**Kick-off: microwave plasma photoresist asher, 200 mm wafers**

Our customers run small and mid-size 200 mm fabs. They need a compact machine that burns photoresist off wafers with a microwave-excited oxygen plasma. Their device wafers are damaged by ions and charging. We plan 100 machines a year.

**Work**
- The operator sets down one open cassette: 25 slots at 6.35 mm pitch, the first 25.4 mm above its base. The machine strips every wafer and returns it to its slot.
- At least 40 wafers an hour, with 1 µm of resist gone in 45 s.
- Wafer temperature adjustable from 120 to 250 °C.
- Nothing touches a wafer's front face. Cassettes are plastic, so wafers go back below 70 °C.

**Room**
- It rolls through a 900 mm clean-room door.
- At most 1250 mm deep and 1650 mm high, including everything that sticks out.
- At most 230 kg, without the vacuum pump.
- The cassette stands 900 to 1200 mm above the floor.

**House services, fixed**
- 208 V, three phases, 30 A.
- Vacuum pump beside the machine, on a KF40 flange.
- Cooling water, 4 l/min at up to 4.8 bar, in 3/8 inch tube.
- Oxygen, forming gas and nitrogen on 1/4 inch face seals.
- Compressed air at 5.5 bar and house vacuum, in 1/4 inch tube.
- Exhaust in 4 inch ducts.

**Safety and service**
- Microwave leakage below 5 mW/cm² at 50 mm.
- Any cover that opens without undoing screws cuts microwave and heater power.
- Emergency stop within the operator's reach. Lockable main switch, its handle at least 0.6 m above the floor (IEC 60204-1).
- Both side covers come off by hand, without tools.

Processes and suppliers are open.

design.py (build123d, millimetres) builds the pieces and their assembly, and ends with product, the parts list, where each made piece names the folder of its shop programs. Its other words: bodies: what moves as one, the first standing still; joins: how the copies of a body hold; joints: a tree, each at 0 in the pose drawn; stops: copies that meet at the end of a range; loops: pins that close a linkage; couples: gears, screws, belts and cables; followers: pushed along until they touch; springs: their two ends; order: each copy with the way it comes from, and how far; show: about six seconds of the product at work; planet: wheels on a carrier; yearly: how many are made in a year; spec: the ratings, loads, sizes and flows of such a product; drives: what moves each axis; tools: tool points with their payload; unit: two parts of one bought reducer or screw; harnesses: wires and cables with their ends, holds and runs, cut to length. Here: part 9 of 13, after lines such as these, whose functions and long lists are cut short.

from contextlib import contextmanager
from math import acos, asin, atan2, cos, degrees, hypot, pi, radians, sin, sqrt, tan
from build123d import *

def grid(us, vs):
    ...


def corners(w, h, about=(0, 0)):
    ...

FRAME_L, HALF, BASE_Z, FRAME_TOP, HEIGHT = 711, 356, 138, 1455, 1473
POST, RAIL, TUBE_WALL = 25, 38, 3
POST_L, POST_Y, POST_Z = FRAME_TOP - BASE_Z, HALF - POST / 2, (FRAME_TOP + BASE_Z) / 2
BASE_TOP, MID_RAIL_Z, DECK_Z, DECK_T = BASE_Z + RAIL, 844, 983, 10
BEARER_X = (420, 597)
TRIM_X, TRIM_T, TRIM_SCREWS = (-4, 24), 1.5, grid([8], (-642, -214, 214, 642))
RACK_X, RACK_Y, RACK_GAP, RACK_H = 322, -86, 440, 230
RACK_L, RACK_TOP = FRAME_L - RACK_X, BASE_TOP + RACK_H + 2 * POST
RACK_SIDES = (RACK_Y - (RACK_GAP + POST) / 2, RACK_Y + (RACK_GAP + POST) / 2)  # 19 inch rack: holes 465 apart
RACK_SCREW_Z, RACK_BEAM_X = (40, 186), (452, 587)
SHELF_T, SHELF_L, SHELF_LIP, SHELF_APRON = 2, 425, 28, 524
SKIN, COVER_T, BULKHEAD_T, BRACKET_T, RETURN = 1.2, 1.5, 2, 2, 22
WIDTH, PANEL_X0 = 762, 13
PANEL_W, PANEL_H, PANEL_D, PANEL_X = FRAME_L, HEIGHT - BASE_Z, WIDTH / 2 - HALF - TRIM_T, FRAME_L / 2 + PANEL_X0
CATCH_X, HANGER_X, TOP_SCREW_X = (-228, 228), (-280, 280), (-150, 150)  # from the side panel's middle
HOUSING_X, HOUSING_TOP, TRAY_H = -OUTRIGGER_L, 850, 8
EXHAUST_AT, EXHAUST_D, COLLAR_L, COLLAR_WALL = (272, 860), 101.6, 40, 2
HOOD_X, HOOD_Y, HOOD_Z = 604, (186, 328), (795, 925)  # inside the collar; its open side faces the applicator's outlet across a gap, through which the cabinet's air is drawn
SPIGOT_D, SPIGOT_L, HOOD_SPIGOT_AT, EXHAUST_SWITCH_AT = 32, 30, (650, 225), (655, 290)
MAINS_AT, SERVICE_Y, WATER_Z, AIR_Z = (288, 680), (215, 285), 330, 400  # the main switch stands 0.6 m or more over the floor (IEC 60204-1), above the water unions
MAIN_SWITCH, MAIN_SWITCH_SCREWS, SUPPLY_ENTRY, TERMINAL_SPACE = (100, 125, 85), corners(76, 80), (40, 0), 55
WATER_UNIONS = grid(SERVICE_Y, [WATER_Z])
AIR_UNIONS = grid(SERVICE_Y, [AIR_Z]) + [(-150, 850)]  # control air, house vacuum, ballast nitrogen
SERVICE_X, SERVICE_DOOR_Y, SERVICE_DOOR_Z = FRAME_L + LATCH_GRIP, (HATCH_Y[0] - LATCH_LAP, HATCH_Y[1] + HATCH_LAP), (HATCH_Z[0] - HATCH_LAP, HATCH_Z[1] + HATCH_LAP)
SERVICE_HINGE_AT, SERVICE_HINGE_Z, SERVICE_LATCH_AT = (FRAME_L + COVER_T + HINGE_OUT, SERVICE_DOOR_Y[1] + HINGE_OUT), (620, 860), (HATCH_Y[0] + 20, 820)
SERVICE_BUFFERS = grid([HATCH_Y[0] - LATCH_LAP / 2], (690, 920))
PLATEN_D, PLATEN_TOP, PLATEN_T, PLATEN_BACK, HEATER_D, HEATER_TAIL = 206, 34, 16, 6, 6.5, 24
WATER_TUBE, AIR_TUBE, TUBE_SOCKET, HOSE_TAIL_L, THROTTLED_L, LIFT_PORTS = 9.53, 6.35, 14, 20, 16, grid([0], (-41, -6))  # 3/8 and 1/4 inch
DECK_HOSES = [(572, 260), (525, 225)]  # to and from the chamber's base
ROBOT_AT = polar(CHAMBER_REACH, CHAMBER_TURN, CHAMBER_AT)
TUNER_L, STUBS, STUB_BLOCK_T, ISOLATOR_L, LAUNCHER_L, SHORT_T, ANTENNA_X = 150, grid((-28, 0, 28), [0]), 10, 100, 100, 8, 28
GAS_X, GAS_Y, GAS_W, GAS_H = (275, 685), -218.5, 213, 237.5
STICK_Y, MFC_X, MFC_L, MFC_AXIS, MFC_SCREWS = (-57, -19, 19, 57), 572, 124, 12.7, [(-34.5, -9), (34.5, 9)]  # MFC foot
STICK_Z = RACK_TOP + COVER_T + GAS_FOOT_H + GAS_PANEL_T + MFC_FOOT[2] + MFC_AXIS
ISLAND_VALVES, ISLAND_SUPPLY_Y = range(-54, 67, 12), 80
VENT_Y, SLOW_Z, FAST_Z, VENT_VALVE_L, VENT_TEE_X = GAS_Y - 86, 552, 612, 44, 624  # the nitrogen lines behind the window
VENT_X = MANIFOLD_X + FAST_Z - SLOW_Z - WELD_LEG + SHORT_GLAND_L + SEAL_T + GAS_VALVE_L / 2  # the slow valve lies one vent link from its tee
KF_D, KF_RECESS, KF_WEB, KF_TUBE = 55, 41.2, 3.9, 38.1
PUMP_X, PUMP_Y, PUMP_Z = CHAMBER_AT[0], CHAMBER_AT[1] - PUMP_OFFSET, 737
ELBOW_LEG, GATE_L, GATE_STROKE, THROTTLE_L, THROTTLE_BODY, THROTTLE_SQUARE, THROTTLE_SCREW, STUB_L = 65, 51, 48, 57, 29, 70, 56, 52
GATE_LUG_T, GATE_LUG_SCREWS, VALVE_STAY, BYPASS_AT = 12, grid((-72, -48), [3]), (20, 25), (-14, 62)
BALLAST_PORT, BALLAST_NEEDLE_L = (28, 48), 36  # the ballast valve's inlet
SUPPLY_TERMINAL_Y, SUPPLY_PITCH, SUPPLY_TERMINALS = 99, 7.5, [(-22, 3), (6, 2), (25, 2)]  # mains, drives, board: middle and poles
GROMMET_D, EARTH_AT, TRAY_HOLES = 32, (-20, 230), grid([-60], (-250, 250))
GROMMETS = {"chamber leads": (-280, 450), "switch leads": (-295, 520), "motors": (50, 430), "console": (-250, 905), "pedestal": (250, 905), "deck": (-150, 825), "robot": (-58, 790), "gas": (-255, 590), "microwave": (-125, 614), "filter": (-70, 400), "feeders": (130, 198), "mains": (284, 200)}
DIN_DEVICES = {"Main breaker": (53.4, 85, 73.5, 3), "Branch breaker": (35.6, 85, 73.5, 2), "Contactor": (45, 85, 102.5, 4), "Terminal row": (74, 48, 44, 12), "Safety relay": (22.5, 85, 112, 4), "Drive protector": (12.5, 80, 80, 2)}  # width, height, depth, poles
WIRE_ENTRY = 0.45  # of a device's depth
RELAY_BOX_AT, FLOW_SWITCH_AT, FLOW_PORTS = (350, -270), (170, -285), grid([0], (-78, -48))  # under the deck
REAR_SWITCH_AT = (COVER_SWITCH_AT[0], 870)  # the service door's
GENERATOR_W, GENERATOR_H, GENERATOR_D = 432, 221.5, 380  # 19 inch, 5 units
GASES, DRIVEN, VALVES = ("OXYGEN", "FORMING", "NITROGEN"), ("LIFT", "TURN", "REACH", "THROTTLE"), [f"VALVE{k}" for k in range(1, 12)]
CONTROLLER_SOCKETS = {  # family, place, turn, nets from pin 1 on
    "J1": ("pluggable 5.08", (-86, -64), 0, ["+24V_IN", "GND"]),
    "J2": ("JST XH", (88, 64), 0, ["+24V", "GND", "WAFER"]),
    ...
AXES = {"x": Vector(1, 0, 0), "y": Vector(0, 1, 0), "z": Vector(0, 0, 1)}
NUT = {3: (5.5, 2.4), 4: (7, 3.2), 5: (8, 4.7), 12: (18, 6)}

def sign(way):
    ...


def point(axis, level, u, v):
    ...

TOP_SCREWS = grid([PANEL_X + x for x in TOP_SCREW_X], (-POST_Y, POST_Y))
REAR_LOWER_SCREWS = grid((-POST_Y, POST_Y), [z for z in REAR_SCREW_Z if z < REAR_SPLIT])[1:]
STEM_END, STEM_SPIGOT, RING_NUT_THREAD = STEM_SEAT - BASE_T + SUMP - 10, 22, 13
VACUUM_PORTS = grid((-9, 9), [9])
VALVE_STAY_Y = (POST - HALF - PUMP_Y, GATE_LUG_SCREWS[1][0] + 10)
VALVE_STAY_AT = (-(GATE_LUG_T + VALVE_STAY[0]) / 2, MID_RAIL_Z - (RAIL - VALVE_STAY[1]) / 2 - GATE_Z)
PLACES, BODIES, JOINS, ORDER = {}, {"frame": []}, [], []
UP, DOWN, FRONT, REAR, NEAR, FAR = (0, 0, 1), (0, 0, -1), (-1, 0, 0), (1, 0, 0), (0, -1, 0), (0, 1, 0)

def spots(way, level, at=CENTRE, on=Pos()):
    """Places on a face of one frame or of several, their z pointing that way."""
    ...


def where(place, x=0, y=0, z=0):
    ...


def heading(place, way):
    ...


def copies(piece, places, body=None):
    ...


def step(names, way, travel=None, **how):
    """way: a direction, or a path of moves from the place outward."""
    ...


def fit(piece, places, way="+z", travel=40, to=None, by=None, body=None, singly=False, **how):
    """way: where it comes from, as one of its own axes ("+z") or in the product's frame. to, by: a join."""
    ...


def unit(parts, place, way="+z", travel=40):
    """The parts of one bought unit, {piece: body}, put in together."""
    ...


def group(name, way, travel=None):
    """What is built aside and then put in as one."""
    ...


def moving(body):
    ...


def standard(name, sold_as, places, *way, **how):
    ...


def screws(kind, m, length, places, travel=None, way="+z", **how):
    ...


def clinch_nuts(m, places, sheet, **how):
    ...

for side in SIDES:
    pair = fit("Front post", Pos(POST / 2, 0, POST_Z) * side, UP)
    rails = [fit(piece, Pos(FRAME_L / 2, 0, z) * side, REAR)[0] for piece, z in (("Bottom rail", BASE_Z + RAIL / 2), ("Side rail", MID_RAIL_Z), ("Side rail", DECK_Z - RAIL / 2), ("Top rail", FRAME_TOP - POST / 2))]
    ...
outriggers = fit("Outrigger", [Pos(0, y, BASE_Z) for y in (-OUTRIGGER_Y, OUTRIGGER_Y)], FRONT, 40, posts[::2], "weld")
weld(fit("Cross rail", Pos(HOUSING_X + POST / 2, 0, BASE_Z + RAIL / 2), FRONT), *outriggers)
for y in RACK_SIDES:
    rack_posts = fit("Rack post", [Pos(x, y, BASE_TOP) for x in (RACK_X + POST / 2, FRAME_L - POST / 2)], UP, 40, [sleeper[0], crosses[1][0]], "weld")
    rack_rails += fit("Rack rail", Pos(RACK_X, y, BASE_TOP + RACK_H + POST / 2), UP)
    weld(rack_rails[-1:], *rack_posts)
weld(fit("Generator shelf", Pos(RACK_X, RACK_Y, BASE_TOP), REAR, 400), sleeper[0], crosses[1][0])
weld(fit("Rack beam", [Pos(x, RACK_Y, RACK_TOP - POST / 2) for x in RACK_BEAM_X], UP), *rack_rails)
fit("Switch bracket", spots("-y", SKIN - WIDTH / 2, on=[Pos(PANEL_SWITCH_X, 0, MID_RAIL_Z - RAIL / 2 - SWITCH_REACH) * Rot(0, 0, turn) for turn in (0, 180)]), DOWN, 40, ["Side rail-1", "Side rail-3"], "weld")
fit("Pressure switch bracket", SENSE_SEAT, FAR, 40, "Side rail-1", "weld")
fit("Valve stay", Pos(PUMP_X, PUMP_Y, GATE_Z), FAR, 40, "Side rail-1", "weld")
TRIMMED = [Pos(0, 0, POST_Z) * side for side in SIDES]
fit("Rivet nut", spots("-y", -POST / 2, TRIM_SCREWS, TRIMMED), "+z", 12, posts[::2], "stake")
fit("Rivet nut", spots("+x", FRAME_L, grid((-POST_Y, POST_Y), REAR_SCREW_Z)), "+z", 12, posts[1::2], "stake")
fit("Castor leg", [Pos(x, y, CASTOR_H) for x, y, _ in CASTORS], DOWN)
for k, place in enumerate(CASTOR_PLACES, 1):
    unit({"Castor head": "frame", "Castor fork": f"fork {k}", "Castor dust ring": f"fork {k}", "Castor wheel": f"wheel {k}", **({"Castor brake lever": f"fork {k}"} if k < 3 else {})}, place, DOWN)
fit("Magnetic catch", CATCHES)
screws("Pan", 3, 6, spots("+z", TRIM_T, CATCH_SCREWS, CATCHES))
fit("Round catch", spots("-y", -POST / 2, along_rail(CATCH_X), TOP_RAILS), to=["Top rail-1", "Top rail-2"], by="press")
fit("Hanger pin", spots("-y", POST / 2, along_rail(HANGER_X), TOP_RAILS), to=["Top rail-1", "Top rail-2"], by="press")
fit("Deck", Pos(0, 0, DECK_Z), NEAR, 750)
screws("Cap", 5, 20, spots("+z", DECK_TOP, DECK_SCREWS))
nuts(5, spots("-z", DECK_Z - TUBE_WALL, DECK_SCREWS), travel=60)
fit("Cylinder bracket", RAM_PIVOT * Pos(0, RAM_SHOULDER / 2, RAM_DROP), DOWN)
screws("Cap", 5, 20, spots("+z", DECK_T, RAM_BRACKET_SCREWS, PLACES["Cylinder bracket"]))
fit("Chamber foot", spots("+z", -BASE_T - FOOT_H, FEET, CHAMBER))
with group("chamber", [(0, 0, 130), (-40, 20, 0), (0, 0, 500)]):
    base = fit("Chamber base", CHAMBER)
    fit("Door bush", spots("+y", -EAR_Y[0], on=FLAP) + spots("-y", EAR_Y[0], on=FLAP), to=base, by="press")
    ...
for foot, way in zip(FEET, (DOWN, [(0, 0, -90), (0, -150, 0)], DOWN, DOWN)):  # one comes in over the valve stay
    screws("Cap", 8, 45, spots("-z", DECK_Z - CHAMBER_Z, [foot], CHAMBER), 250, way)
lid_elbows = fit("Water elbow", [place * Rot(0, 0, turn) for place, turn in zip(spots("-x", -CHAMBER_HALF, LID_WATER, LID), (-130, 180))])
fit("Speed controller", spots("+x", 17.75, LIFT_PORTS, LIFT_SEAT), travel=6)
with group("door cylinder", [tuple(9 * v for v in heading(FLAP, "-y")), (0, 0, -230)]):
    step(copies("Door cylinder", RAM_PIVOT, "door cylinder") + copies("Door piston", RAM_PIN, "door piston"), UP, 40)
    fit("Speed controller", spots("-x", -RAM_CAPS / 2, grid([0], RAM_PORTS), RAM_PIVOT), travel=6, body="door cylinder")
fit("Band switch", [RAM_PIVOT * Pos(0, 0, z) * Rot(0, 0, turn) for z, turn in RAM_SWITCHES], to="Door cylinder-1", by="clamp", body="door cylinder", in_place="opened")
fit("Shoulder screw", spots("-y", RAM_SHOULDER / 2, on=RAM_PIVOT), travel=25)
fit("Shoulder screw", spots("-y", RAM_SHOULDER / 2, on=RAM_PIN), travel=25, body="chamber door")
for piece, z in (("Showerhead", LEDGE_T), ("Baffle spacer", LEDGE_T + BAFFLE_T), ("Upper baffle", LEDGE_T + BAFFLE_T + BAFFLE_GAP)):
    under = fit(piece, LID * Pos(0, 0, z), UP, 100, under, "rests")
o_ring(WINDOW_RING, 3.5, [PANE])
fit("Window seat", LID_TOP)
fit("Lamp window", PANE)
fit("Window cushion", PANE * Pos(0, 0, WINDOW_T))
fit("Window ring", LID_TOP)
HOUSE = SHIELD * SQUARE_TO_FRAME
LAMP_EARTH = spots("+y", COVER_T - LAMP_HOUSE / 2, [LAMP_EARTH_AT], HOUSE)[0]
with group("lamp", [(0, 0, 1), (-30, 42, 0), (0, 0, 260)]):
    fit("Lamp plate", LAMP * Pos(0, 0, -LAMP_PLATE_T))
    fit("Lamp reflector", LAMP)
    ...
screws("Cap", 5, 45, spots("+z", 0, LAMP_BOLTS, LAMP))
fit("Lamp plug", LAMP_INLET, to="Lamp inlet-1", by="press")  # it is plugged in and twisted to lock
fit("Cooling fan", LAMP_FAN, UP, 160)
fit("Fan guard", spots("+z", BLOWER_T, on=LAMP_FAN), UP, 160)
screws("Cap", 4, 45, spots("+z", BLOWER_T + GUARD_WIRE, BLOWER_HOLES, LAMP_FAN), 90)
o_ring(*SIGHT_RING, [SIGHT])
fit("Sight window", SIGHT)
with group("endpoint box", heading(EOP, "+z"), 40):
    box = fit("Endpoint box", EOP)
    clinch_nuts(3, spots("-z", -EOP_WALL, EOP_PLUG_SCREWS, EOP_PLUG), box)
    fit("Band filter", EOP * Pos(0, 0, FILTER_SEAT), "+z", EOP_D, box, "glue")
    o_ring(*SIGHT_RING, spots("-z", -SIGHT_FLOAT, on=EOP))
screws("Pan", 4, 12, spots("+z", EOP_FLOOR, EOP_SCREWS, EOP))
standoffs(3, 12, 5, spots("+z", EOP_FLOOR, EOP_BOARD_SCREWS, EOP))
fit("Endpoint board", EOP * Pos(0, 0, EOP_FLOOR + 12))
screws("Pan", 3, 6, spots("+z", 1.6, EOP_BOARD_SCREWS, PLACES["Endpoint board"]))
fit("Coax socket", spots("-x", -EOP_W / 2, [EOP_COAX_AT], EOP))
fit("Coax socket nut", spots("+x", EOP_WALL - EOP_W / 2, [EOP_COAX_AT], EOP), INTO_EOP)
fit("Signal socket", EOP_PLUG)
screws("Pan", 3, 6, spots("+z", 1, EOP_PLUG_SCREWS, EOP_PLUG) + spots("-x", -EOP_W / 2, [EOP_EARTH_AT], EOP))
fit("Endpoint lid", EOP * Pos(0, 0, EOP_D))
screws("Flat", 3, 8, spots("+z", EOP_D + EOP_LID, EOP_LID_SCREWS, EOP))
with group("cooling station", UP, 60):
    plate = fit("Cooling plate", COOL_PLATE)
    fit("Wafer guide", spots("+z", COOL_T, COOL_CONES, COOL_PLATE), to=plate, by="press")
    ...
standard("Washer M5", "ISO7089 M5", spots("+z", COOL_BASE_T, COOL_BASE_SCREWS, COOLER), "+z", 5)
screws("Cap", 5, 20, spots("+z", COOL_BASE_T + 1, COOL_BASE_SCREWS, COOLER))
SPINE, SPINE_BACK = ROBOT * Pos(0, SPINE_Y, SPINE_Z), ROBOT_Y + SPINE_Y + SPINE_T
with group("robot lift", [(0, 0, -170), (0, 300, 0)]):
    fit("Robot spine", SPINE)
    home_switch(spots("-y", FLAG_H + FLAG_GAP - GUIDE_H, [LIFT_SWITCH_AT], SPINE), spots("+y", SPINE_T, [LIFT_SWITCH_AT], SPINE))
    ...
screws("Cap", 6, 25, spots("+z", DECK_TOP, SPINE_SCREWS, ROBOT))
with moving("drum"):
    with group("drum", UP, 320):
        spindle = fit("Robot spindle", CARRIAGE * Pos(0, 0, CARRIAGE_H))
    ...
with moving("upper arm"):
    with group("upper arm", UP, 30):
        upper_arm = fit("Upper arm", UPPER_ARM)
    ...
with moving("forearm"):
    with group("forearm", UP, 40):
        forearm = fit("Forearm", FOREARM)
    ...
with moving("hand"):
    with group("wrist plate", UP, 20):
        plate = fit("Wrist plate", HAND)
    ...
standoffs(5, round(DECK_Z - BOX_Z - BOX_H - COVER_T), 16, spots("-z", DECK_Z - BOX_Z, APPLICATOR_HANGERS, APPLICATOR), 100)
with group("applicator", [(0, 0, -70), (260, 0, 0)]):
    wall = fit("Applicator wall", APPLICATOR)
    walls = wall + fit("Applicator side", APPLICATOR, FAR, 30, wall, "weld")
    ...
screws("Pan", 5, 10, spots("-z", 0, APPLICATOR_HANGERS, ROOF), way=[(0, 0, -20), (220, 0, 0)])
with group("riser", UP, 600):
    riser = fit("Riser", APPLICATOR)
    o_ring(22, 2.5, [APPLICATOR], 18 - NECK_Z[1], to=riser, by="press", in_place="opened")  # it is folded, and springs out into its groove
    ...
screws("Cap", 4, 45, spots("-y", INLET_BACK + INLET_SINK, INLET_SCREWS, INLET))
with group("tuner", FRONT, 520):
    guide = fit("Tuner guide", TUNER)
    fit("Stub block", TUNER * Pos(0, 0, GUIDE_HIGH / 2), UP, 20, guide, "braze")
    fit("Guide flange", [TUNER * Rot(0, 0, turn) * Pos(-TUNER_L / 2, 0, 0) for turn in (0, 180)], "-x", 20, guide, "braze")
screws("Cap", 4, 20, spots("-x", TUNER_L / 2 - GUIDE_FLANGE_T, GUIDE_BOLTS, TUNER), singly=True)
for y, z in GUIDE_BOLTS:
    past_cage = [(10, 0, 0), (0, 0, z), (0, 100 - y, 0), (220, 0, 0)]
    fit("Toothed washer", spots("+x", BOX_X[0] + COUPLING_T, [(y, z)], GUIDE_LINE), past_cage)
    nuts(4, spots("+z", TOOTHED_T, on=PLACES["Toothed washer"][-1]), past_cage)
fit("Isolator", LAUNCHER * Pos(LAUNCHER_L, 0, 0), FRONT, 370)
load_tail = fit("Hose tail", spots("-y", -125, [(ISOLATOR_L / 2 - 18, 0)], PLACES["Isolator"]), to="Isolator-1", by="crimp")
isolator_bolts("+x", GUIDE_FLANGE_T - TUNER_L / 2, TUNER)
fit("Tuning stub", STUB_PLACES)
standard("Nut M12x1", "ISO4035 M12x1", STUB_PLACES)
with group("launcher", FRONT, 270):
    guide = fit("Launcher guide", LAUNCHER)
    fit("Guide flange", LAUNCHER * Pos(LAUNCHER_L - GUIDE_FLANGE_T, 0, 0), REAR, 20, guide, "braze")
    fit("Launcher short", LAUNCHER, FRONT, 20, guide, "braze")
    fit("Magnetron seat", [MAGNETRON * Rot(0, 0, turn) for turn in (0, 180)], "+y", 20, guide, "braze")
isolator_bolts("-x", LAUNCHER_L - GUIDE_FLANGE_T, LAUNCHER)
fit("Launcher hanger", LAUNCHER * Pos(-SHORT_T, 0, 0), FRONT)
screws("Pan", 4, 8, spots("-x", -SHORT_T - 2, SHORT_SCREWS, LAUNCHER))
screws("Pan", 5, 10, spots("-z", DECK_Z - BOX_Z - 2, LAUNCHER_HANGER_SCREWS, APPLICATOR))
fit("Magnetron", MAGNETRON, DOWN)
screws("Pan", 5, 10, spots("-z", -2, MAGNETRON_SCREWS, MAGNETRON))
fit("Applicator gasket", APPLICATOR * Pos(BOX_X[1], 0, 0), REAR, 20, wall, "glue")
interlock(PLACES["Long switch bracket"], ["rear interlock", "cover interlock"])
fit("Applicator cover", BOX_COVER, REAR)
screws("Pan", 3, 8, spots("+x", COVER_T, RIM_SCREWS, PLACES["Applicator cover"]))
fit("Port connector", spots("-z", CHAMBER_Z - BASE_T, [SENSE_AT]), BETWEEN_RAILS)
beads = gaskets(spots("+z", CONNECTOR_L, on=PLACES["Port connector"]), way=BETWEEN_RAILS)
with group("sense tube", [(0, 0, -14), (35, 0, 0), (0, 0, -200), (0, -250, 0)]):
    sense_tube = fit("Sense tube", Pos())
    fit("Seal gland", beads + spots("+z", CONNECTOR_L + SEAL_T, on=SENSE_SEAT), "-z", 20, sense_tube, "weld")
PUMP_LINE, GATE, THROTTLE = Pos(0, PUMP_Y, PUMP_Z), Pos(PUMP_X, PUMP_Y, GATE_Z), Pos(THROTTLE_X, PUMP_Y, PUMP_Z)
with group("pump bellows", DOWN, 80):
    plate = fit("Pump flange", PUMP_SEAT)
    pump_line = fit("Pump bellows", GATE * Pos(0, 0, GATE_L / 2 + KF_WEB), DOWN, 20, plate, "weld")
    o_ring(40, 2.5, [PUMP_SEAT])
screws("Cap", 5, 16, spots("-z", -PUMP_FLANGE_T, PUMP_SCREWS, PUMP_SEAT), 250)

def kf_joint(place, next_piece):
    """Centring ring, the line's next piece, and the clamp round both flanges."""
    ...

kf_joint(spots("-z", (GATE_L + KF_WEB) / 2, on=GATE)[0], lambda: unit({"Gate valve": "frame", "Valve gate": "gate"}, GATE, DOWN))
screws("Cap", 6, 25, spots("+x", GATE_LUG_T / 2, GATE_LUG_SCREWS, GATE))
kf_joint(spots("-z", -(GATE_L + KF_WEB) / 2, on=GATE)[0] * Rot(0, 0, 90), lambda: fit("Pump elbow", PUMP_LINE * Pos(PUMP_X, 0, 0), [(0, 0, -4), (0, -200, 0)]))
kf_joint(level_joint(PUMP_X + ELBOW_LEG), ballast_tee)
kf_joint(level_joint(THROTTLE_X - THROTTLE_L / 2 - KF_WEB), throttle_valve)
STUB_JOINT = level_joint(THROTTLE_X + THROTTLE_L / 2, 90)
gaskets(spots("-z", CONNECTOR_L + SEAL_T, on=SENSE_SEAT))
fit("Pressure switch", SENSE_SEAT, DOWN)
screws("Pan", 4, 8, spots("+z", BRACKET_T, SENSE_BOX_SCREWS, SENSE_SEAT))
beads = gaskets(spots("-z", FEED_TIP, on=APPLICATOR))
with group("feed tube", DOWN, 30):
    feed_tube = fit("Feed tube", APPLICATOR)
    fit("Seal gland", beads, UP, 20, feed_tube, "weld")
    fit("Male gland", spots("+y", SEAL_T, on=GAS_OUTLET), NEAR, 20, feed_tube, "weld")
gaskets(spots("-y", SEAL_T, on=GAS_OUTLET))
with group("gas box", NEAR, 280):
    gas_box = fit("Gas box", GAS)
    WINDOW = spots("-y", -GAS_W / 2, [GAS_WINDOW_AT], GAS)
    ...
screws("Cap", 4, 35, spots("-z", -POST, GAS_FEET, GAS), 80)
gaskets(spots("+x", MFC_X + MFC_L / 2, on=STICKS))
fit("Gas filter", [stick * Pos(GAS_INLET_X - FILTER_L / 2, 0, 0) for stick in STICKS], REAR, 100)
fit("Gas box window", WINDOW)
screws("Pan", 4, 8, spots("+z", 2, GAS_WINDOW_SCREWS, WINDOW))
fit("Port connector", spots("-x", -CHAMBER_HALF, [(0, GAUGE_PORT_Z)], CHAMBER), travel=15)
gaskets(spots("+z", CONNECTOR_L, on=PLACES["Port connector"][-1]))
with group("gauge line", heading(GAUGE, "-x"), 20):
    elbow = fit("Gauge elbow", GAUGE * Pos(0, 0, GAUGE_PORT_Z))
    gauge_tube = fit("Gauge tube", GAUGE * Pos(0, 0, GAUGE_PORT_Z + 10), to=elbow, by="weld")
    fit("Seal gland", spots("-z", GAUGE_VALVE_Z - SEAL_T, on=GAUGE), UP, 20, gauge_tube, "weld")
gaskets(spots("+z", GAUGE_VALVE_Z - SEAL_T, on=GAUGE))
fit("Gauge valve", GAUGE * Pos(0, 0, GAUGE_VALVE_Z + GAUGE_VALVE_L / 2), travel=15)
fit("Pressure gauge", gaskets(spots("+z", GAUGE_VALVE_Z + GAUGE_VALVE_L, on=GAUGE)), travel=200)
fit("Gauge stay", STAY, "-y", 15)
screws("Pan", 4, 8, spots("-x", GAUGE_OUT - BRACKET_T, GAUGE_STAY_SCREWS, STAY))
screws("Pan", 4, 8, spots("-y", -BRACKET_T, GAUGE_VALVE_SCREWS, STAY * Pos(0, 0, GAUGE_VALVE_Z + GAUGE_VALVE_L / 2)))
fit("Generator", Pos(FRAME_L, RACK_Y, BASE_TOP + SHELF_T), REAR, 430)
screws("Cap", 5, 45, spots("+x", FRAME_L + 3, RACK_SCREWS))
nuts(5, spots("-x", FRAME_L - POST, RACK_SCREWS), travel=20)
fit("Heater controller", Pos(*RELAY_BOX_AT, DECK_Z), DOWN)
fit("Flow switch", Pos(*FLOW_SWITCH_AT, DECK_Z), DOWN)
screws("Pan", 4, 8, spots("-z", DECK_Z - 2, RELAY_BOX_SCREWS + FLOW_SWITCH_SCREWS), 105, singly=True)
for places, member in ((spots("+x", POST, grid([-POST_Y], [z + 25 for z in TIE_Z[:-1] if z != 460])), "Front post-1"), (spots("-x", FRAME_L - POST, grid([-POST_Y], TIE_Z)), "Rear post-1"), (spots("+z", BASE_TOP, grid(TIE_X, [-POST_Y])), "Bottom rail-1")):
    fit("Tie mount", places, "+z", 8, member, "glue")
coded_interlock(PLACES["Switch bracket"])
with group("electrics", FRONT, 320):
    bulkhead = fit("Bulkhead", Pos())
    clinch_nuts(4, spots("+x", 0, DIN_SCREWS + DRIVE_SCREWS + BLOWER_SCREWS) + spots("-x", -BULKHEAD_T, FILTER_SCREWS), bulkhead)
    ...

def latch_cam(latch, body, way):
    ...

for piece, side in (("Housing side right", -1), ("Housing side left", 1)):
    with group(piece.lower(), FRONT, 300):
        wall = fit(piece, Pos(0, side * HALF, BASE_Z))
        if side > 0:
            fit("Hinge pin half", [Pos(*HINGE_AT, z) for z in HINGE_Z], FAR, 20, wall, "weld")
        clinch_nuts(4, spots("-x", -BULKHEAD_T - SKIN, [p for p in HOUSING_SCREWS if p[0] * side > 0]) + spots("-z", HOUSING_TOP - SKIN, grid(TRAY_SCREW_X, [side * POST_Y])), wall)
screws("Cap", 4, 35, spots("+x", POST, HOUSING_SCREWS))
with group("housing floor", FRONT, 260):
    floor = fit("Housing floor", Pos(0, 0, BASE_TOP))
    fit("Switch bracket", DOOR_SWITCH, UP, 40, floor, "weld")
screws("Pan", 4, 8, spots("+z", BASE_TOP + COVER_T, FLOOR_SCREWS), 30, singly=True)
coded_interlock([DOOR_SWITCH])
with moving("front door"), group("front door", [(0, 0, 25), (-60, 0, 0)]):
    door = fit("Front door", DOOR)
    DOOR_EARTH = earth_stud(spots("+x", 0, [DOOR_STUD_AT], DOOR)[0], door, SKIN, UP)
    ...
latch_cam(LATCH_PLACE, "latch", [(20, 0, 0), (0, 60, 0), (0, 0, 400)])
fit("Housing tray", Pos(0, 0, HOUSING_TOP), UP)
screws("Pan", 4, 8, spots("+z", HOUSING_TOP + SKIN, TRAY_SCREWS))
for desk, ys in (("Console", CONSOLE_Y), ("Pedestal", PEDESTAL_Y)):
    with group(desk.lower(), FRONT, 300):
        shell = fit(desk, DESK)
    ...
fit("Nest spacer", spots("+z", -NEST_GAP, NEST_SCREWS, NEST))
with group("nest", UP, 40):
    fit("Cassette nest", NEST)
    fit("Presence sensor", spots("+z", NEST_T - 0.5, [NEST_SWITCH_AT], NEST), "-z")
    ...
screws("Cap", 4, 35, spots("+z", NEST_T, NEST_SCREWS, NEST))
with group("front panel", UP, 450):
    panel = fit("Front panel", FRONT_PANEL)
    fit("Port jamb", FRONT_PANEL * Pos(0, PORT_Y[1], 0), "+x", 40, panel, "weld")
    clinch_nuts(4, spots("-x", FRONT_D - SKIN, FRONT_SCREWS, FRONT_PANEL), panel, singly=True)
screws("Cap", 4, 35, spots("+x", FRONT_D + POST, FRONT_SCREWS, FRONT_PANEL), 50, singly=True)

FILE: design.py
with group("top cover", UP, 40):
    cover = fit("Top cover", Pos(0, 0, HEIGHT))
    for turn in (0, 180):
        place = Pos(PANEL_X, 0, FRAME_TOP) * Rot(0, 0, turn) * Pos(0, HALF - SKIN, 0)
        cleat = fit("Top cleat", place, "-z", 40, cover, "weld")
        clinch_nuts(4, spots("+z", SKIN, grid(TOP_SCREW_X, [SKIN - POST / 2]), place), cleat)
screws("Cap", 4, 35, spots("-z", FRAME_TOP - POST, TOP_SCREWS), 50, singly=True)
REAR_FACE = FRAME_L + COVER_T
SWITCH_BOX = Pos(REAR_FACE, *MAINS_AT)
SERVICE_HINGES, SERVICE_LATCH = [Pos(*SERVICE_HINGE_AT, z) for z in SERVICE_HINGE_Z], spots("+x", SERVICE_X, [SERVICE_LATCH_AT])[0]
with group("rear cover", REAR, 120):
    cover = fit("Rear lower cover", Pos(FRAME_L, 0, 0))
    fit("Duct collar", spots("+x", REAR_FACE, [EXHAUST_AT]), to=cover, by="weld")
    hood = fit("Exhaust hood", Pos(HOOD_X, 0, 0), FRONT, 20, cover, "weld")
    fit("Hose spigot", spots("-z", HOOD_Z[0], [HOOD_SPIGOT_AT]), to=hood, by="weld")
    fit("Service hinge pin half", [place * Rot(0, 0, 90) for place in SERVICE_HINGES], REAR, 20, cover, "weld")
    step(copies("Main switch", SWITCH_BOX) + copies("Main switch handle", spots("+x", MAIN_SWITCH[2] + 4, on=SWITCH_BOX), "main switch"), REAR, 20)
    screws("Pan", 4, 8, spots("-x", -COVER_T, MAIN_SWITCH_SCREWS, SWITCH_BOX))
    fit("Mains gland", spots("-x", -COVER_T, on=SWITCH_BOX) + spots("-z", -MAIN_SWITCH[1] / 2, [SUPPLY_ENTRY], SWITCH_BOX))
    fit("Exhaust switch", spots("-z", HOOD_Z[0], [EXHAUST_SWITCH_AT]), travel=15)
    standard("Nut M12x1", "ISO4035 M12x1", spots("+z", HOOD_Z[0] + COVER_T, [EXHAUST_SWITCH_AT]), [(0, 0, 20), (0, -130, 0)])
screws("Pan", 4, 12, spots("+x", REAR_FACE, REAR_LOWER_SCREWS))
screws("Pan", 4, 8, spots("+x", REAR_FACE, corners(THROTTLE_SCREW, THROTTLE_SCREW, (PUMP_Y, PUMP_Z))))
fit("Water union", spots("+x", REAR_FACE, WATER_UNIONS))
fit("Water union nut", spots("-x", FRAME_L, WATER_UNIONS), singly=True)
fit("Air union", spots("+x", REAR_FACE, AIR_UNIONS))
for at, way in zip(AIR_UNIONS, (FRONT, FRONT, [(-40, 0, 0), (0, 0, 50), (0, -260, 0)])):
    standard("Nut M12x1", "ISO4035 M12x1", spots("-x", FRAME_L, [at]), way)
kf_joint(STUB_JOINT, lambda: fit("Pump stub", STUB_JOINT * Pos(0, 0, KF_WEB / 2)))
with moving("service door"), group("service door", [(0, 0, 25), (60, 0, 0)]):
    door = fit("Service door", Pos(SERVICE_X, 0, 0))
    fit("Service hinge socket half", [place * Rot(0, 0, 180) for place in SERVICE_HINGES], FAR, 20, door, "weld")
    fit("Door buffer", spots("-x", SERVICE_X - COVER_T, SERVICE_BUFFERS), to=door, by="glue")
    fit("Interlock striker", spots("-x", SERVICE_X - COVER_T, [REAR_SWITCH_AT]))
    screws("Pan", 4, 8, spots("+x", SERVICE_X, [REAR_SWITCH_AT]))
    unit({"Latch body": "service door", "Latch plug": "service latch"}, SERVICE_LATCH)
    fit("Panel nut", spots("-z", -COVER_T, on=SERVICE_LATCH))
latch_cam(SERVICE_LATCH, "service latch", [(-35, 0, 0), (0, -40, 0), (0, 0, 80), (0, -290, 0)])
fit("Post trim", Pos(0, -HALF, POST_Z), NEAR)
fit("Post trim", Pos(0, HALF + TRIM_T, POST_Z), FAR)
screws("Pan", 4, 12, spots("-y", -POST / 2 - TRIM_T, TRIM_SCREWS, TRIMMED))


# ======================================================================== Hoses and leads

# Mains, 208 V three-phase 30 A: lockable main switch, main breaker, two contactors in series, and by a branch breaker each the heater controller (platen 1200 W, lamp 1000 W)
#   and the generator (13 A), which feeds the magnetron (4.5 kV 0.4 A, filament 10 A) and the igniter supply. The third branch breaker lies
#   ahead of the contactors and feeds the 24 V power supply through the line filter.
#   The heater controller's cut-out drops when the second thermocouple reads 330 C, or the flow switch's second contact opens.
# 24 V 12.5 A: by an 8 A protector that limits their inrush, and a main pole of each contactor, the four stepper drives (6 A); and the controller board (4.5 A at most),
#   with one 3 A fuse for the flow controllers and the three fans, and one for all else that is plugged into it.
# The safety relay feeds both contactors' coils, and as SAFE, 24 V, the lift brake's release and the valve island with its dump valve.
#   Its two channels each pass one contact of the stop button and of the switches on both side panels, front door, service door and applicator cover.
#   Its supply and its contacts lie behind lamp thermostat, key switch, the magnetron's cut-out, the thermostats of applicator and chamber, and the exhaust switch.
#   Once it has dropped, only the key's start position brings it back, and only if both channels have opened and both mirror contacts have closed.
# The generator's enable passes a transistor that the water flow switch holds on.
# Water, 4 l/min: union, chamber base, cooling plate, isolator, chamber lid, flow switch, union. Air, 5.5 bar: union, dump valve, valve island, valves, and by speed controllers the cylinders.
# Exhaust: applicator's outlet, gas box by its hose, and the cabinet's air, all into the hood and out by its collar; the lamp house has a collar of its own.
# Nitrogen ballast, 20 psig: union, metering valve, shut-off valve, pump line.
# House vacuum: union, vacuum valve, rotary fitting, arm, blade.
# Nitrogen vent: filter, metering valve, then the slow valve behind its orifice and the fast valve side by side, into the gas line.
# Inputs: gauge, endpoint, thermocouple, lamp thermostat, plasma, water flow, wafer, cassette, three home switches, both ends of door, pins and gate, atmosphere and vacuum.
# Outputs, 24 V: magnetron and lamp fans (J6), heater controller (J8), valve island (J13), flow controllers (J14), generator and bulb fan (J15),
#   step and direction to the drives (J16), blade vacuum valve and lift brake (J17).
HARNESSES = []
SLACK, TAUT, STRAIGHT = 1.03, 1.0, 18  # free length over the way's, and how far a lead leaves its end straight


def end(copy, by, at, way, **more):
    """A line's end, at a point of the copy and along one of its own axes."""
    piece, k = copy.rsplit("-", 1)
    place = PLACES[piece][int(k) - 1]
    return {"on": copy, "by": by, "at": where(place, *at), "out": heading(place, way), **more}


def port(copy, at, way, **more):
    return end(copy, "fitting", at, way, **more)


def tail(copy, at, way):
    return end(copy, "lead", at, way)


def socket(ref, board="Controller board", table=CONTROLLER_SOCKETS):
    return {"board": board + "-1", "ref": ref, "at": where(PLACES[board][0], *table[ref][1], 8.6), "out": heading(PLACES[board][0], "+z"), "fitted_in_place": True, "keyed": "numbered sleeves"}


def inline(by, at, way, *names):
    """A pair of plugs that hangs in a lead, as the two ends named. The first one's wires leave that way."""
    way = Vector(way).normalized()
    return [{"by": by, "at": at, "out": tuple(round(side * v, 3) for v in way), "keyed": "numbered sleeves", "mates": mate} for side, mate in zip((1, -1), names[::-1])]


def tie(k, d):
    """A cable tie on one of the frame's mounts."""
    mount = PLACES["Tie mount"][k - 1]
    return {"tie": f"Tie mount-{k}", "at": where(mount, z=5 + d / 2), "along": heading(mount, "-x")}


def brings(entry, copy):
    return copy in entry.get("put", ()) or any(brings(inner, copy) for inner in entry.get("steps", ()))


def tie_on(member, way, level, at, along, d, on=Pos(), path="+z"):
    """A further mount with its cable tie. It is stuck on once the frame is welded, while its face still lies open."""
    fit("Tie mount", on * Plane(point(way[1], level, *at), -Vector(along), AXES[way[1]] * sign(way)).location, path, 8, member, "glue")
    mount, steps = ORDER.pop(), ORDER
    k = max(k for k, entry in enumerate(steps) if brings(entry, member) or brings(entry, "Deck-1"))
    while "group" in steps[k]:
        steps = steps[k]["steps"]
        k = next(k for k, entry in enumerate(steps) if brings(entry, member))
    steps.insert(k + 1, mount)
    return tie(len(PLACES["Tie mount"]), d)


def front_tie(y, z, along, d=4):
    return tie_on("Bulkhead-1", "-x", -BULKHEAD_T, (y, z), along, d)


def rear_tie(y, z, along, d=5):
    return tie_on("Bulkhead-1", "+x", 0, (y, z), along, d)


def deck_tie(x, y, along, d=4):
    return tie_on("Deck-1", "-z", DECK_Z, (x, y), along, d, path=[(0, 0, -70), (0, -WIDTH / 2 - y, 0)])


def side_tie(member, x, z, along, d, side=-1):
    """On the inner face of a side frame."""
    return tie_on(member, "+y" if side < 0 else "-y", side * (HALF - POST), (x, z), along, d)


def bearer_tie(k, y, along, d):
    return tie_on(f"Deck bearer-{k}", "-z", DECK_Z - RAIL, (BEARER_X[k - 1], y), along, d)


def rack_tie(z, along, d):
    return tie_on("Rack post-3", "+y", RACK_SIDES[1] + POST / 2, (RACK_X + POST / 2, z), along, d)


def spine_tie(x, z, along, d):
    return tie_on("Robot spine-1", "+y", SPINE_BACK, (x, z), along, d)


def gas_box_tie(x, z, along, d):
    return tie_on("Gas box back-1", "+y", GAS_Y + GAS_W / 2, (x, z), along, d)


def generator_tie(y, along):
    return tie_on("Generator-1", "+z", BASE_TOP + SHELF_T + GENERATOR_H, (350, y), along, 5)


def grommet(name, dy=0, dz=0, far=25):
    """The way through a grommet, from the front housing into the frame."""
    y, z = GROMMETS[name]
    return [(x, y + dy, z + dz) for x in (-far - 5, far)]


def fan_tabs(k):
    return end(f"Cooling fan-{k}", "spade 2.8", (40, -60, 12), "-y", row=UP, pitch=8)


def through_tray(side, dx=0, dy=0):
    x, y = TRAY_HOLES[side > 0]
    return [(x + dx, y + dy, HOUSING_TOP + z) for z in (-15, 20)]


def harness(name, ends, runs, cover=None, **conductors):
    """A run lists ends by name, holds, and the points between them. A whole number is a free length; without one it is worked out from the way, with the slack last named."""
    holds, laid = {}, []
    for stations, wrap in zip(runs, cover if isinstance(cover, list) else [cover] * len(runs)):
        via, points, length, slack = [], [], None, SLACK
        for station in stations:
            if isinstance(station, tuple):
                points.append(station)
            elif isinstance(station, int):
                length = station
            elif isinstance(station, float):
                slack = station
            else:
                key = station if isinstance(station, str) else next((key for key, hold in holds.items() if hold is station), f"hold {len(holds) + 1}")
                spot = ends.get(key) or holds.setdefault(key, station)
                here = [Vector(spot["at"]), Vector(spot["at"]) + Vector(spot.get("out", (0, 0, 0))) * STRAIGHT]
                if via:
                    way = [*last, *map(Vector, points), *here[::-1]]
                    via += [5 * round(slack * sum((q - p).length for p, q in zip(way, way[1:])) / 5) if length is None else length, *points]
                via, points, length, last = via + [key], [], None, here
        laid.append({"via": via, **wrap} if wrap else via)
    HARNESSES.append({"name": name, "after": "Post trim-2", "ends": ends, "holds": holds, "runs": laid, **conductors})


def line(name, kind, d, a, b, *via, cover=None, **more):
    harness(name, {"a": a, "b": b}, [["a", *via, "b"]], cover, cables=[{"kind": kind, "d": d, "from": "a", "to": "b", **more}])


NET_COLOURS = {"+24V": "red", "+24V_IN": "red", "+24V_AUX": "red", "+5V": "orange", "GND": "blue", "PE": "green-yellow", "L1": "brown", "L2": "black", "L3": "grey"}
SLEEVED, TIED, DRESSED = {"cover": "sleeve"}, {"cover": "ties"}, {"dressed": True}
BOX_OPEN = {"after": "Gas filter-4"}  # before the gas box gets its window


def colour(net):
    return NET_COLOURS.get(net.split()[0], "white")


def cores(nets, amps):
    return [[net, str(pin), str(pin), colour(net), amps * (net != "PE")] for pin, net in enumerate(nets, 1)]


def wires(nets, a, b, size, amps, first=1):
    """From end a, beginning at the pin numbered first, to end b."""
    return [[net, f"{a}.{first + k}", f"{b}.{k + 1}", f"{size} {colour(net)}", amps * (net != "PE")] for k, net in enumerate(nets)]


def signal(name, kind, d, ref, unit, *via, amps=0.1):
    """One cable from a socket of the controller board."""
    line(name, kind, d, socket(ref), unit, *via, cores=cores(CONTROLLER_SOCKETS[ref][3], amps))


def loom(name, ref, trunk, *branches):
    """Sleeved wires from a socket of the controller board to the trunk's last tie. From there each branch, (pins, end, *way), takes the next pins."""
    nets, ends, runs, strands = CONTROLLER_SOCKETS[ref][3], {"board": socket(ref)}, [["board", *trunk]], []
    for pins, unit, *way in branches:
        ends[unit["on"]] = unit
        runs.append([trunk[-1], *way, unit["on"]])
        strands += wires(nets[len(strands) : len(strands) + pins], "board", unit["on"], "AWG24 flex", 0.4, len(strands) + 1)
    harness(name, ends, runs, SLEEVED, wires=strands)


# ---- Water, air and vacuum
def elbow_port(copy):
    return port(copy, (30, 0, 22), "+x")


def hose_tail(copy):
    return port(copy, (0, 0, HOSE_TAIL_L), "+z")


def throttled(k):
    return port(f"Speed controller-{k}", (0, 0, THROTTLED_L), "+z")


def island_port(k, row=0):
    return port("Valve island-1", (-38, ISLAND_VALVES[k], -6 - 12 * row), "-x")


LOAD_PORT = port("Isolator-1", (ISOLATOR_L / 2 + 18, -125, 0), "-y")
SWITCH_PORTS = [port("Flow switch-1", (x, 35, z), "+y") for x, z in FLOW_PORTS]
line("Water in", "black PU hose", WATER_TUBE, port("Water union-1", (0, 0, -22), "-z"), elbow_port(base_elbows[0]), (625, 218, 340), (575, 235, 440), (565, 255, 700),
     tie_on("Deck bearer-2", "-x", BEARER_X[1] - POST / 2, (DECK_HOSES[0][1], DECK_Z - RAIL / 2), UP, 10), (575, 250, 1050), (610, 200, 1115), (670, 90, 1140), (686, 0, 1130), (686, -40, 1092))

line("Water to cooler", "grey PVC hose", 14, hose_tail(*base_tail), hose_tail(cooler_tails[0]), (560, 135, 1070), (535, 195, 1055), (*DECK_HOSES[1], DECK_Z), (520, 222, 750), (500, 200, 470), (430, 175, 345), rack_tie(WATER_Z, FRONT, 14), (240, 125, 340), (190, -120, 420), (185, -275, 580), side_tie("Side rail-1", 220, 844, UP, 14))
line("Water to isolator", "grey PVC hose", 14, hose_tail(cooler_tails[1]), hose_tail(*load_tail), 490, (124, -82, 930), (150, -150, 830), (235, -220, 770), (288, -180, 764))
line("Water to lid", "black PU hose", WATER_TUBE, LOAD_PORT, elbow_port(lid_elbows[1]), 790, (330, -220, 755), (400, -290, 742), (520, -298, 762), (630, -288, 830), (672, -280, 930), (674, -278, 1010))
line("Water to switch", "black PU hose", WATER_TUBE, elbow_port(lid_elbows[0]), SWITCH_PORTS[1], (668, -290, 1060), (668, -294, 940), (610, -310, 865), tie_on("Valve stay-1", "+z", VALVE_STAY_AT[1] + VALVE_STAY[1] / 2, (VALVE_STAY_AT[0], VALVE_STAY_Y[0] + 16), FRONT, 10, GATE), (400, -295, 865), (260, -195, 895), (180, -195, 935))
line("Water out", "black PU hose", WATER_TUBE, SWITCH_PORTS[0], port("Water union-2", (0, 0, -22), "-z"), (165, -200, 895), (100, -150, 780), (110, -90, 500), (210, 130, 310), rack_tie(290, REAR, 10), (560, 270, 320))
line("Air in", "yellow PU hose", AIR_TUBE, port("Air union-1", (0, 0, -22), "-z"), port("Valve island-1", (-38, ISLAND_SUPPLY_Y, -18), "-x"), rack_tie(385, FRONT, 6), (270, 145, 400), (185, -95, 570), (192, -138, 620))
line("Gauge valve air", "green PU hose", 3, island_port(0), port("Gauge valve-1", (0, 36, 27), "+z"), (205, -280, 610), (225, -345, 490), (330, -338, 480), (520, -338, 640), side_tie("Side rail-1", 630, 844, (0.4, 0, 0.9), 3), 515, (662, -324, 930), (662, -326, 1040), (678, -340, 1220), (640, -340, 1298))
line("Gate valve air", "yellow PU hose", 3, island_port(2), port("Gate valve-1", (-170, 0, 0), "-x"), 320, (205, -250, 660), (250, -255, 740), (310, -220, 825))
line("Soft pump air", "yellow PU hose", 3, island_port(10), port("Gate valve-1", (BYPASS_AT[0] - 11, BYPASS_AT[1], 0), "-x"), (205, -152, 665), (250, -160, 712), (370, -160, 730), (440, -152, 820))
line("Ballast valve air", "red PU hose", 3, island_port(1), port("Ballast tee-1", (0, 0, 74), "+z"), 585, (212, -268, 660), (280, -312, 702), (450, -312, 702), (590, -315, 770), (625, -292, 812))
for k in range(2):
    line(f"Pin lift air {k + 1}", "yellow PU hose", 3, island_port(3, k), throttled(k + 1), (200 - 12 * k, -236, 665), (275, -200 + 20 * k, 850), (290, -150 + 22 * k, 955), deck_tie(340, -150 + 22 * k, REAR, 3), (392, -152, 908 + 27 * k))
for k in range(2):
    line(f"Door air {k + 1}", "yellow PU hose", 3, island_port(4, k), throttled(k + 3), 455 + 55 * k, (195 - 12 * k, -220, 670), (250, -150, 810), (370, -115, 850 + 70 * k))
for k, stick in enumerate(STICK_Y[:-1]):
    y = GAS_Y + stick
    line(f"Gas pilot {k + 1}", "yellow PU hose", 3, island_port(6 + k), port(f"Gas valve-{k + 1}", (0, 0, 60.8), "+z", **BOX_OPEN), (205, GAS_Y + 18 + 12 * k, 615), (215, y, 520), (255, y - 6, STICK_Z), (300, y - 6, STICK_Z), (370, y, 560), (440, y, 595))
for name, k, valve, y, z in (("Slow", 9, "Gas valve-4", GAS_Y + STICK_Y[3] - 6, SLOW_Z), ("Fast", 5, "Vent valve-1", GAS_Y + STICK_Y[2] + 5, FAST_Z)):
    line(f"{name} vent pilot", "green PU hose", 3, island_port(k), port(valve, (0, 0, 60.8), "+z", **BOX_OPEN), (200, GAS_Y + 12 * k - 54, 615), (210, y, 520), (255, y, STICK_Z), (300, y, STICK_Z), (370, -180, z), (450, -178, z + 20), (VENT_X - 5, -192, z + 3))
line("Ballast nitrogen", "white PFA hose", AIR_TUBE, port("Air union-3", (0, 0, -22), "-z"), port("Ballast needle-1", (0, 0, BALLAST_NEEDLE_L), "+z"), (655, -153, 851), (636, -174, 840))
line("Gas box exhaust", "grey PVC suction hose", 38, *(port(f"Hose spigot-{k}", (0, 0, SPIGOT_L), "+z") for k in (1, 2)), TAUT, (665, 0, 500), (664, 95, 512), (657, 185, 572), (651, 222, 670))
line("House vacuum", "blue PU hose", AIR_TUBE, port("Air union-2", (0, 0, -22), "-z"), port("Vacuum valve-1", (*VACUUM_PORTS[1], -33), "-z"), (560, 295, 410), (420, 320, 520), spine_tie(380, 640, UP, 6))
line("Blade vacuum", "blue PU hose", 4, port("Vacuum valve-1", (*VACUUM_PORTS[0], -33), "-z"), port("Rotary fitting-1", (0, 0, 22), "+z", after="Rotary fitting-1"),
     spine_tie(338, 634, (-0.6, 0, -0.8), 4), (285, 315, 510), (275, 250, 425), *((ROBOT_AT[0], ROBOT_AT[1] + 6, z) for z in (510, 690, 830)))


# ---- Mains
def clamps(device, side, first=1, pins=1):
    """Neighbouring terminals of a device on the rail, in its upper (1) or lower (-1) row."""
    wide, high, deep, poles = DIN_DEVICES[device.rsplit("-", 1)[0]]
    return end(device, "ferrule", (-WIRE_ENTRY * deep, wide * ((first - 1 + pins / 2) / poles - 0.5), side * high / 2), "+z" if side > 0 else "-z", row=FAR, pitch=round(wide / poles, 2))


def feeder(name, mm2, d, amps, nets, live, earth, jacket, unit, *via):
    """A cable that is stripped where it has passed the bulkhead. live and earth: the terminals of its cores, and the way from them to there."""
    ends = {"breaker": live[0], "earth": earth[0], "jacket": {"by": "strip", "at": jacket[0], "along": REAR}, "unit": unit}
    harness(name, ends, [["breaker", *live[1:], "jacket"], ["earth", *earth[1:], "jacket"], ["jacket", jacket[1], *via, "unit"]],
            cables=[{"kind": f"{len(nets) + 1}x{mm2} black rubber cable", "d": d, "from": "jacket", "to": "unit", "cores": cores([*nets, "PE"], amps)}],
            wires=wires(nets, "jacket", "breaker", f"{mm2} mm2", amps) + wires(["PE"], "jacket", "earth", f"{mm2} mm2", 0, len(nets) + 1))


def generator_end(y, z, by="lead"):
    return end("Generator-1", by, (-GENERATOR_D, y - RACK_Y, z), "-x")


def gland(k):
    place = PLACES["Mains gland"][k - 1]
    return {"by": f"Mains gland-{k}", "at": where(place, z=22), "along": heading(place, "+z")}


SUPPLY_IN, *SUPPLY_OUT = [end("Power supply-1", "ferrule", (-30, SUPPLY_TERMINAL_Y, z), "-x", row=UP, pitch=SUPPLY_PITCH) for z, _ in SUPPLY_TERMINALS]
PHASES, LIVE = ["L1", "L2", "L3"], ["L1 switched", "L2 switched", "L3 switched"]
feeder("Mains cord", 6, 19.5, 21, [phase + " in" for phase in PHASES], (clamps("Main breaker-1", -1, pins=3), (-36, 284, 215)),
       (clamps("Terminal row-1", -1, 12), (-45, 55, 230), (-110, 150, 215), (-100, 250, 200), (-55, 282, 196)), grommet("mains", far=5), tail("Main switch-1", (12, 0, 0), "-x"),
       tie_on("Cross rail-5", "+z", BASE_TOP, (RACK_X + POST / 2, 275), REAR, 19.5), (440, 285, 200), (520, 312, 290), (545, 320, 520), (585, 302, 650), (650, *MAINS_AT), gland(1), 36)
line("Supply cord", "4x6 black rubber cable", 19.5, end("Main switch-1", "screw", (*SUPPLY_ENTRY, TERMINAL_SPACE - MAIN_SWITCH[1] / 2), "-z", row=FAR, pitch=7), {"by": "open", "at": where(PLACES["Mains gland"][1], z=70), "out": UP}, 75, gland(2), 48,
     cores=cores([*(phase + " supply" for phase in PHASES), "PE"], 21))
feeder("Heater feed", 2.5, 9, 11, ["L1 heaters", "L2 heaters"], (clamps("Branch breaker-1", -1, pins=2), (-68, 143, 222), (-62, 136, 200)), (clamps("Terminal row-1", -1, 11), (-18, 42, 232), front_tie(72, 220, FAR), (-45, 105, 212), (-64, 128, 199)),
       grommet("feeders", 5), tail("Heater controller-1", (-32, 40, -60), "+y"), (75, 80, 225), (40, -30, 330), rear_tie(-40, 480, UP, 9), (40, -70, 640), (90, -190, 780), (230, -195, 885), (305, -180, 920))
feeder("Generator feed", 2.5, 9, 13, ["L2 generator", "L3 generator"], (clamps("Branch breaker-2", -1, pins=2), (-68, 115, 222), (-62, 124, 200)), (clamps("Terminal row-1", -1, 10), (-18, 36, 210), front_tie(66, 194, FAR), (-42, 96, 189), (-62, 116, 193)),
       grommet("feeders", -5), generator_end(90, 40), (170, 110, 190))
feeder("Control feed", 2.5, 9, 1, ["L1 control", "L3 control"], (clamps("Branch breaker-3", 1, pins=2), (-36, 58, 385), (-24, 25, 412), front_tie(-10, 428, NEAR, 7), (-45, -42, 422), (-66, -58, 404)),
       (clamps("Terminal row-1", 1, 12), (-34, 30, 358), (-30, -15, 362), front_tie(-48, 364, NEAR), (-35, -90, 362), (-78, -88, 378), (-72, -68, 398)),
       grommet("filter", 5), tail("Line filter-1", (22, 25, -31), "-z"), (60, -85, 435), (30, -135, 480))
line("Filtered feed", "3x2.5 black rubber cable", 9, SUPPLY_IN, tail("Line filter-1", (22, -25, -31), "-z"),
     (-88, -119, 285), (-108, -105, 345), *grommet("filter", -5), (55, -120, 405), (30, -185, 460), cores=cores(["L1 filtered", "L3 filtered", "PE"], 1))
harness("Rail", {"main": clamps("Main breaker-1", 1, pins=3), "in": clamps("Contactor-1", 1, 2, 3), "control": clamps("Branch breaker-3", -1, pins=2)},
        [["main", 89, (-38, 276, 378), (-45, 249, 378), "in"], ["main", 466, (-50, 280, 392), (-76, 230, 396), (-74, 110, 384), (-68, 50, 368), (-64, 40, 300), (-60, 44, 238), (-42, 66, 228), "control"]], DRESSED,
        wires=wires(PHASES, "main", "in", "6 mm2", 21) + [[net, f"main.{pin}", f"control.{k}", f"6 mm2 {colour(net)}", 1] for k, (pin, net) in enumerate(((1, "L1"), (3, "L3")), 1)])
harness("Contactor link", {"first": clamps("Contactor-1", -1, 2, 3), "second": clamps("Contactor-2", -1, 2, 3)}, [["first", 94, (-52, 232, 220), (-52, 203, 220), "second"]], DRESSED,
        wires=wires([phase + " linked" for phase in PHASES], "first", "second", "6 mm2", 21))
harness("Switched rail", {"out": clamps("Contactor-2", 1, 2, 3), "heaters": clamps("Branch breaker-1", 1, pins=2), "generator": clamps("Branch breaker-2", 1, pins=2)},
        [["out", length, (-46, 185, z), (-38, y + 10, z), key] for key, length, y, z in (("heaters", 95, 148, 380), ("generator", 158, 110, 395))], DRESSED,
        wires=wires(LIVE[:2], "out", "heaters", "6 mm2", 11) + wires(LIVE[1:], "out", "generator", "6 mm2", 13, 2))
harness("Earth", {"row": clamps("Terminal row-1", -1, 9), "stud": {"on": EARTH_NUT, "by": "ring M5", "at": (-BULKHEAD_T - NUT[5][1], *EARTH_AT), "out": FAR, "row": FRONT}},
        [["row", 68, (-16, 20, 235), "stud"]], DRESSED, wires=wires(["PE"], "row", "stud", "6 mm2", 0))
harness("Door earth", {"wall": WALL_EARTH, "door": DOOR_EARTH},
        [["wall", (-25, 305, 690), (-110, 345, 690), (-185, 348, 670), tie_on("Housing side left-1", "-y", HALF - SKIN, (-195, 630), DOWN, 4), 290, (-200, 315, 570), (-215, 275, 510), (-235, 300, 450), "door"]],
        wires=wires(["PE"], "wall", "door", "2.5 mm2 flex", 0), after="@front door")
line("Magnetron lead", "3x1.5 screened red silicone cable, 10 kV", 10, generator_end(20, 170), tail("Magnetron-1", (0, 0, -112), "-z"), (250, 20, 365), (190, 25, 480), cores=cores(["CATHODE", "FILAMENT", "PE"], 10))
line("Igniter cord", "3x0.75 black cable", 6, generator_end(-25, 170), tail("Igniter supply-1", (-80, -29, 23), "-x"), (285, -25, 390), (340, -50, 462), tie_on("Rack beam-1", "+z", RACK_TOP, (RACK_BEAM_X[0], -70), REAR, 6), (500, -85, 485), gas_box_tie(522, 550, UP, 6), (524, -88, 615),
     cores=cores(["L2 igniter", "L3 igniter", "PE"], 0.2))
line("Igniter lead", "2x0.5 black silicone cable, 3 kV", 4, tail("Igniter lamp-1", (0, 0, 38), "+z"), tail("Igniter supply-1", (-68, -29, 44), "+z"), (598, -122, 728), (577, -108, 718), cores=cores(["IGNITER A", "IGNITER B"], 0.02))
line("Platen heater lead", "3x1.5 white silicone cable", 6.5, tail("Platen heater-1", (0, 0, STEM_END - HEATER_TAIL), "-z"), tail("Heater controller-1", (32, 40, -35), "+y"), (535, -142, 925), (515, -165, 888), (470, -185, 890), bearer_tie(1, -185, FRONT, 6.5), (388, -195, 942),
     cores=cores(["L1 platen", "L2 platen", "PE"], 6))
line("Lamp cord", "3x1.5 black rubber cable", 12, end("Lamp inlet-1", "mould", (0, 0, 68), "+z", drawn="Lamp plug-1"), end("Heater controller-1", "lead", (0, 40, -60), "+y"),
     (304, -140, 1374), (262, -142, 1405), (250, -230, 1435), (300, -315, 1440), side_tie("Top rail-1", 380, 1442, REAR, 12), TAUT, (600, -245, 1425), (680, -262, 1365), side_tie("Rear post-1", 697, 1130, DOWN, 12), (678, -318, 990), (665, -305, 915), (560, -265, 900), (460, -222, 890), (400, -170, 900), (355, -180, 920), amps=5)
harness("Lamp house", {"inlet": end("Lamp inlet-1", "screw", (0, 0, -34), "-z", row=NEAR, pitch=12), "holder": tail("Lamp socket-1", (0, 28, -10), "+y"),
                       "stud": {"on": LAMP_EARTH_NUT, "by": "ring M4", "at": where(LAMP_EARTH, z=NUT[4][1]), "out": FRONT, "row": FAR}},
        [["inlet", length, *(tuple(where(HOUSE, *p)) for p in way), key] for key, length, way in (("holder", 152, [(-42, 10, 90), (-45, 55, 125), (-5, 62, 138)]), ("stud", 241, [(-42, -10, 80), (-55, -82, 40), (-10, -88, 12)]))], DRESSED,
        wires=wires(["L1 lamp", "L2 lamp"], "inlet", "holder", "1.5 mm2 PTFE", 5) + wires(["PE"], "inlet", "stud", "1.5 mm2 PTFE", 0, 3), after="Lamp socket-1")

# ---- 24 V and the drives
DRIVES = [f"Stepper drive-{k + 1}" for k in range(len(DRIVEN))]
harness("Board supply", {"supply": SUPPLY_OUT[1], "board": socket("J1")}, [["supply", (-62, -125, 355), *(front_tie(-130, z, UP) for z in (410, 490, 570)), (-55, -112, 610), "board"]], SLEEVED,
        wires=wires(CONTROLLER_SOCKETS["J1"][3], "supply", "board", "1.5 mm2", 4.5))
harness("Drive feed", {"supply": SUPPLY_OUT[0], "protector": clamps("Drive protector-1", -1, pins=2)}, [["supply", 151, (-62, -112, 304), (-60, -85, 280), (-46, -68, 238), (-39, -46, 234), "protector"]], DRESSED,
        wires=wires(["+24V_IN", "GND"], "supply", "protector", "1.5 mm2", 6))
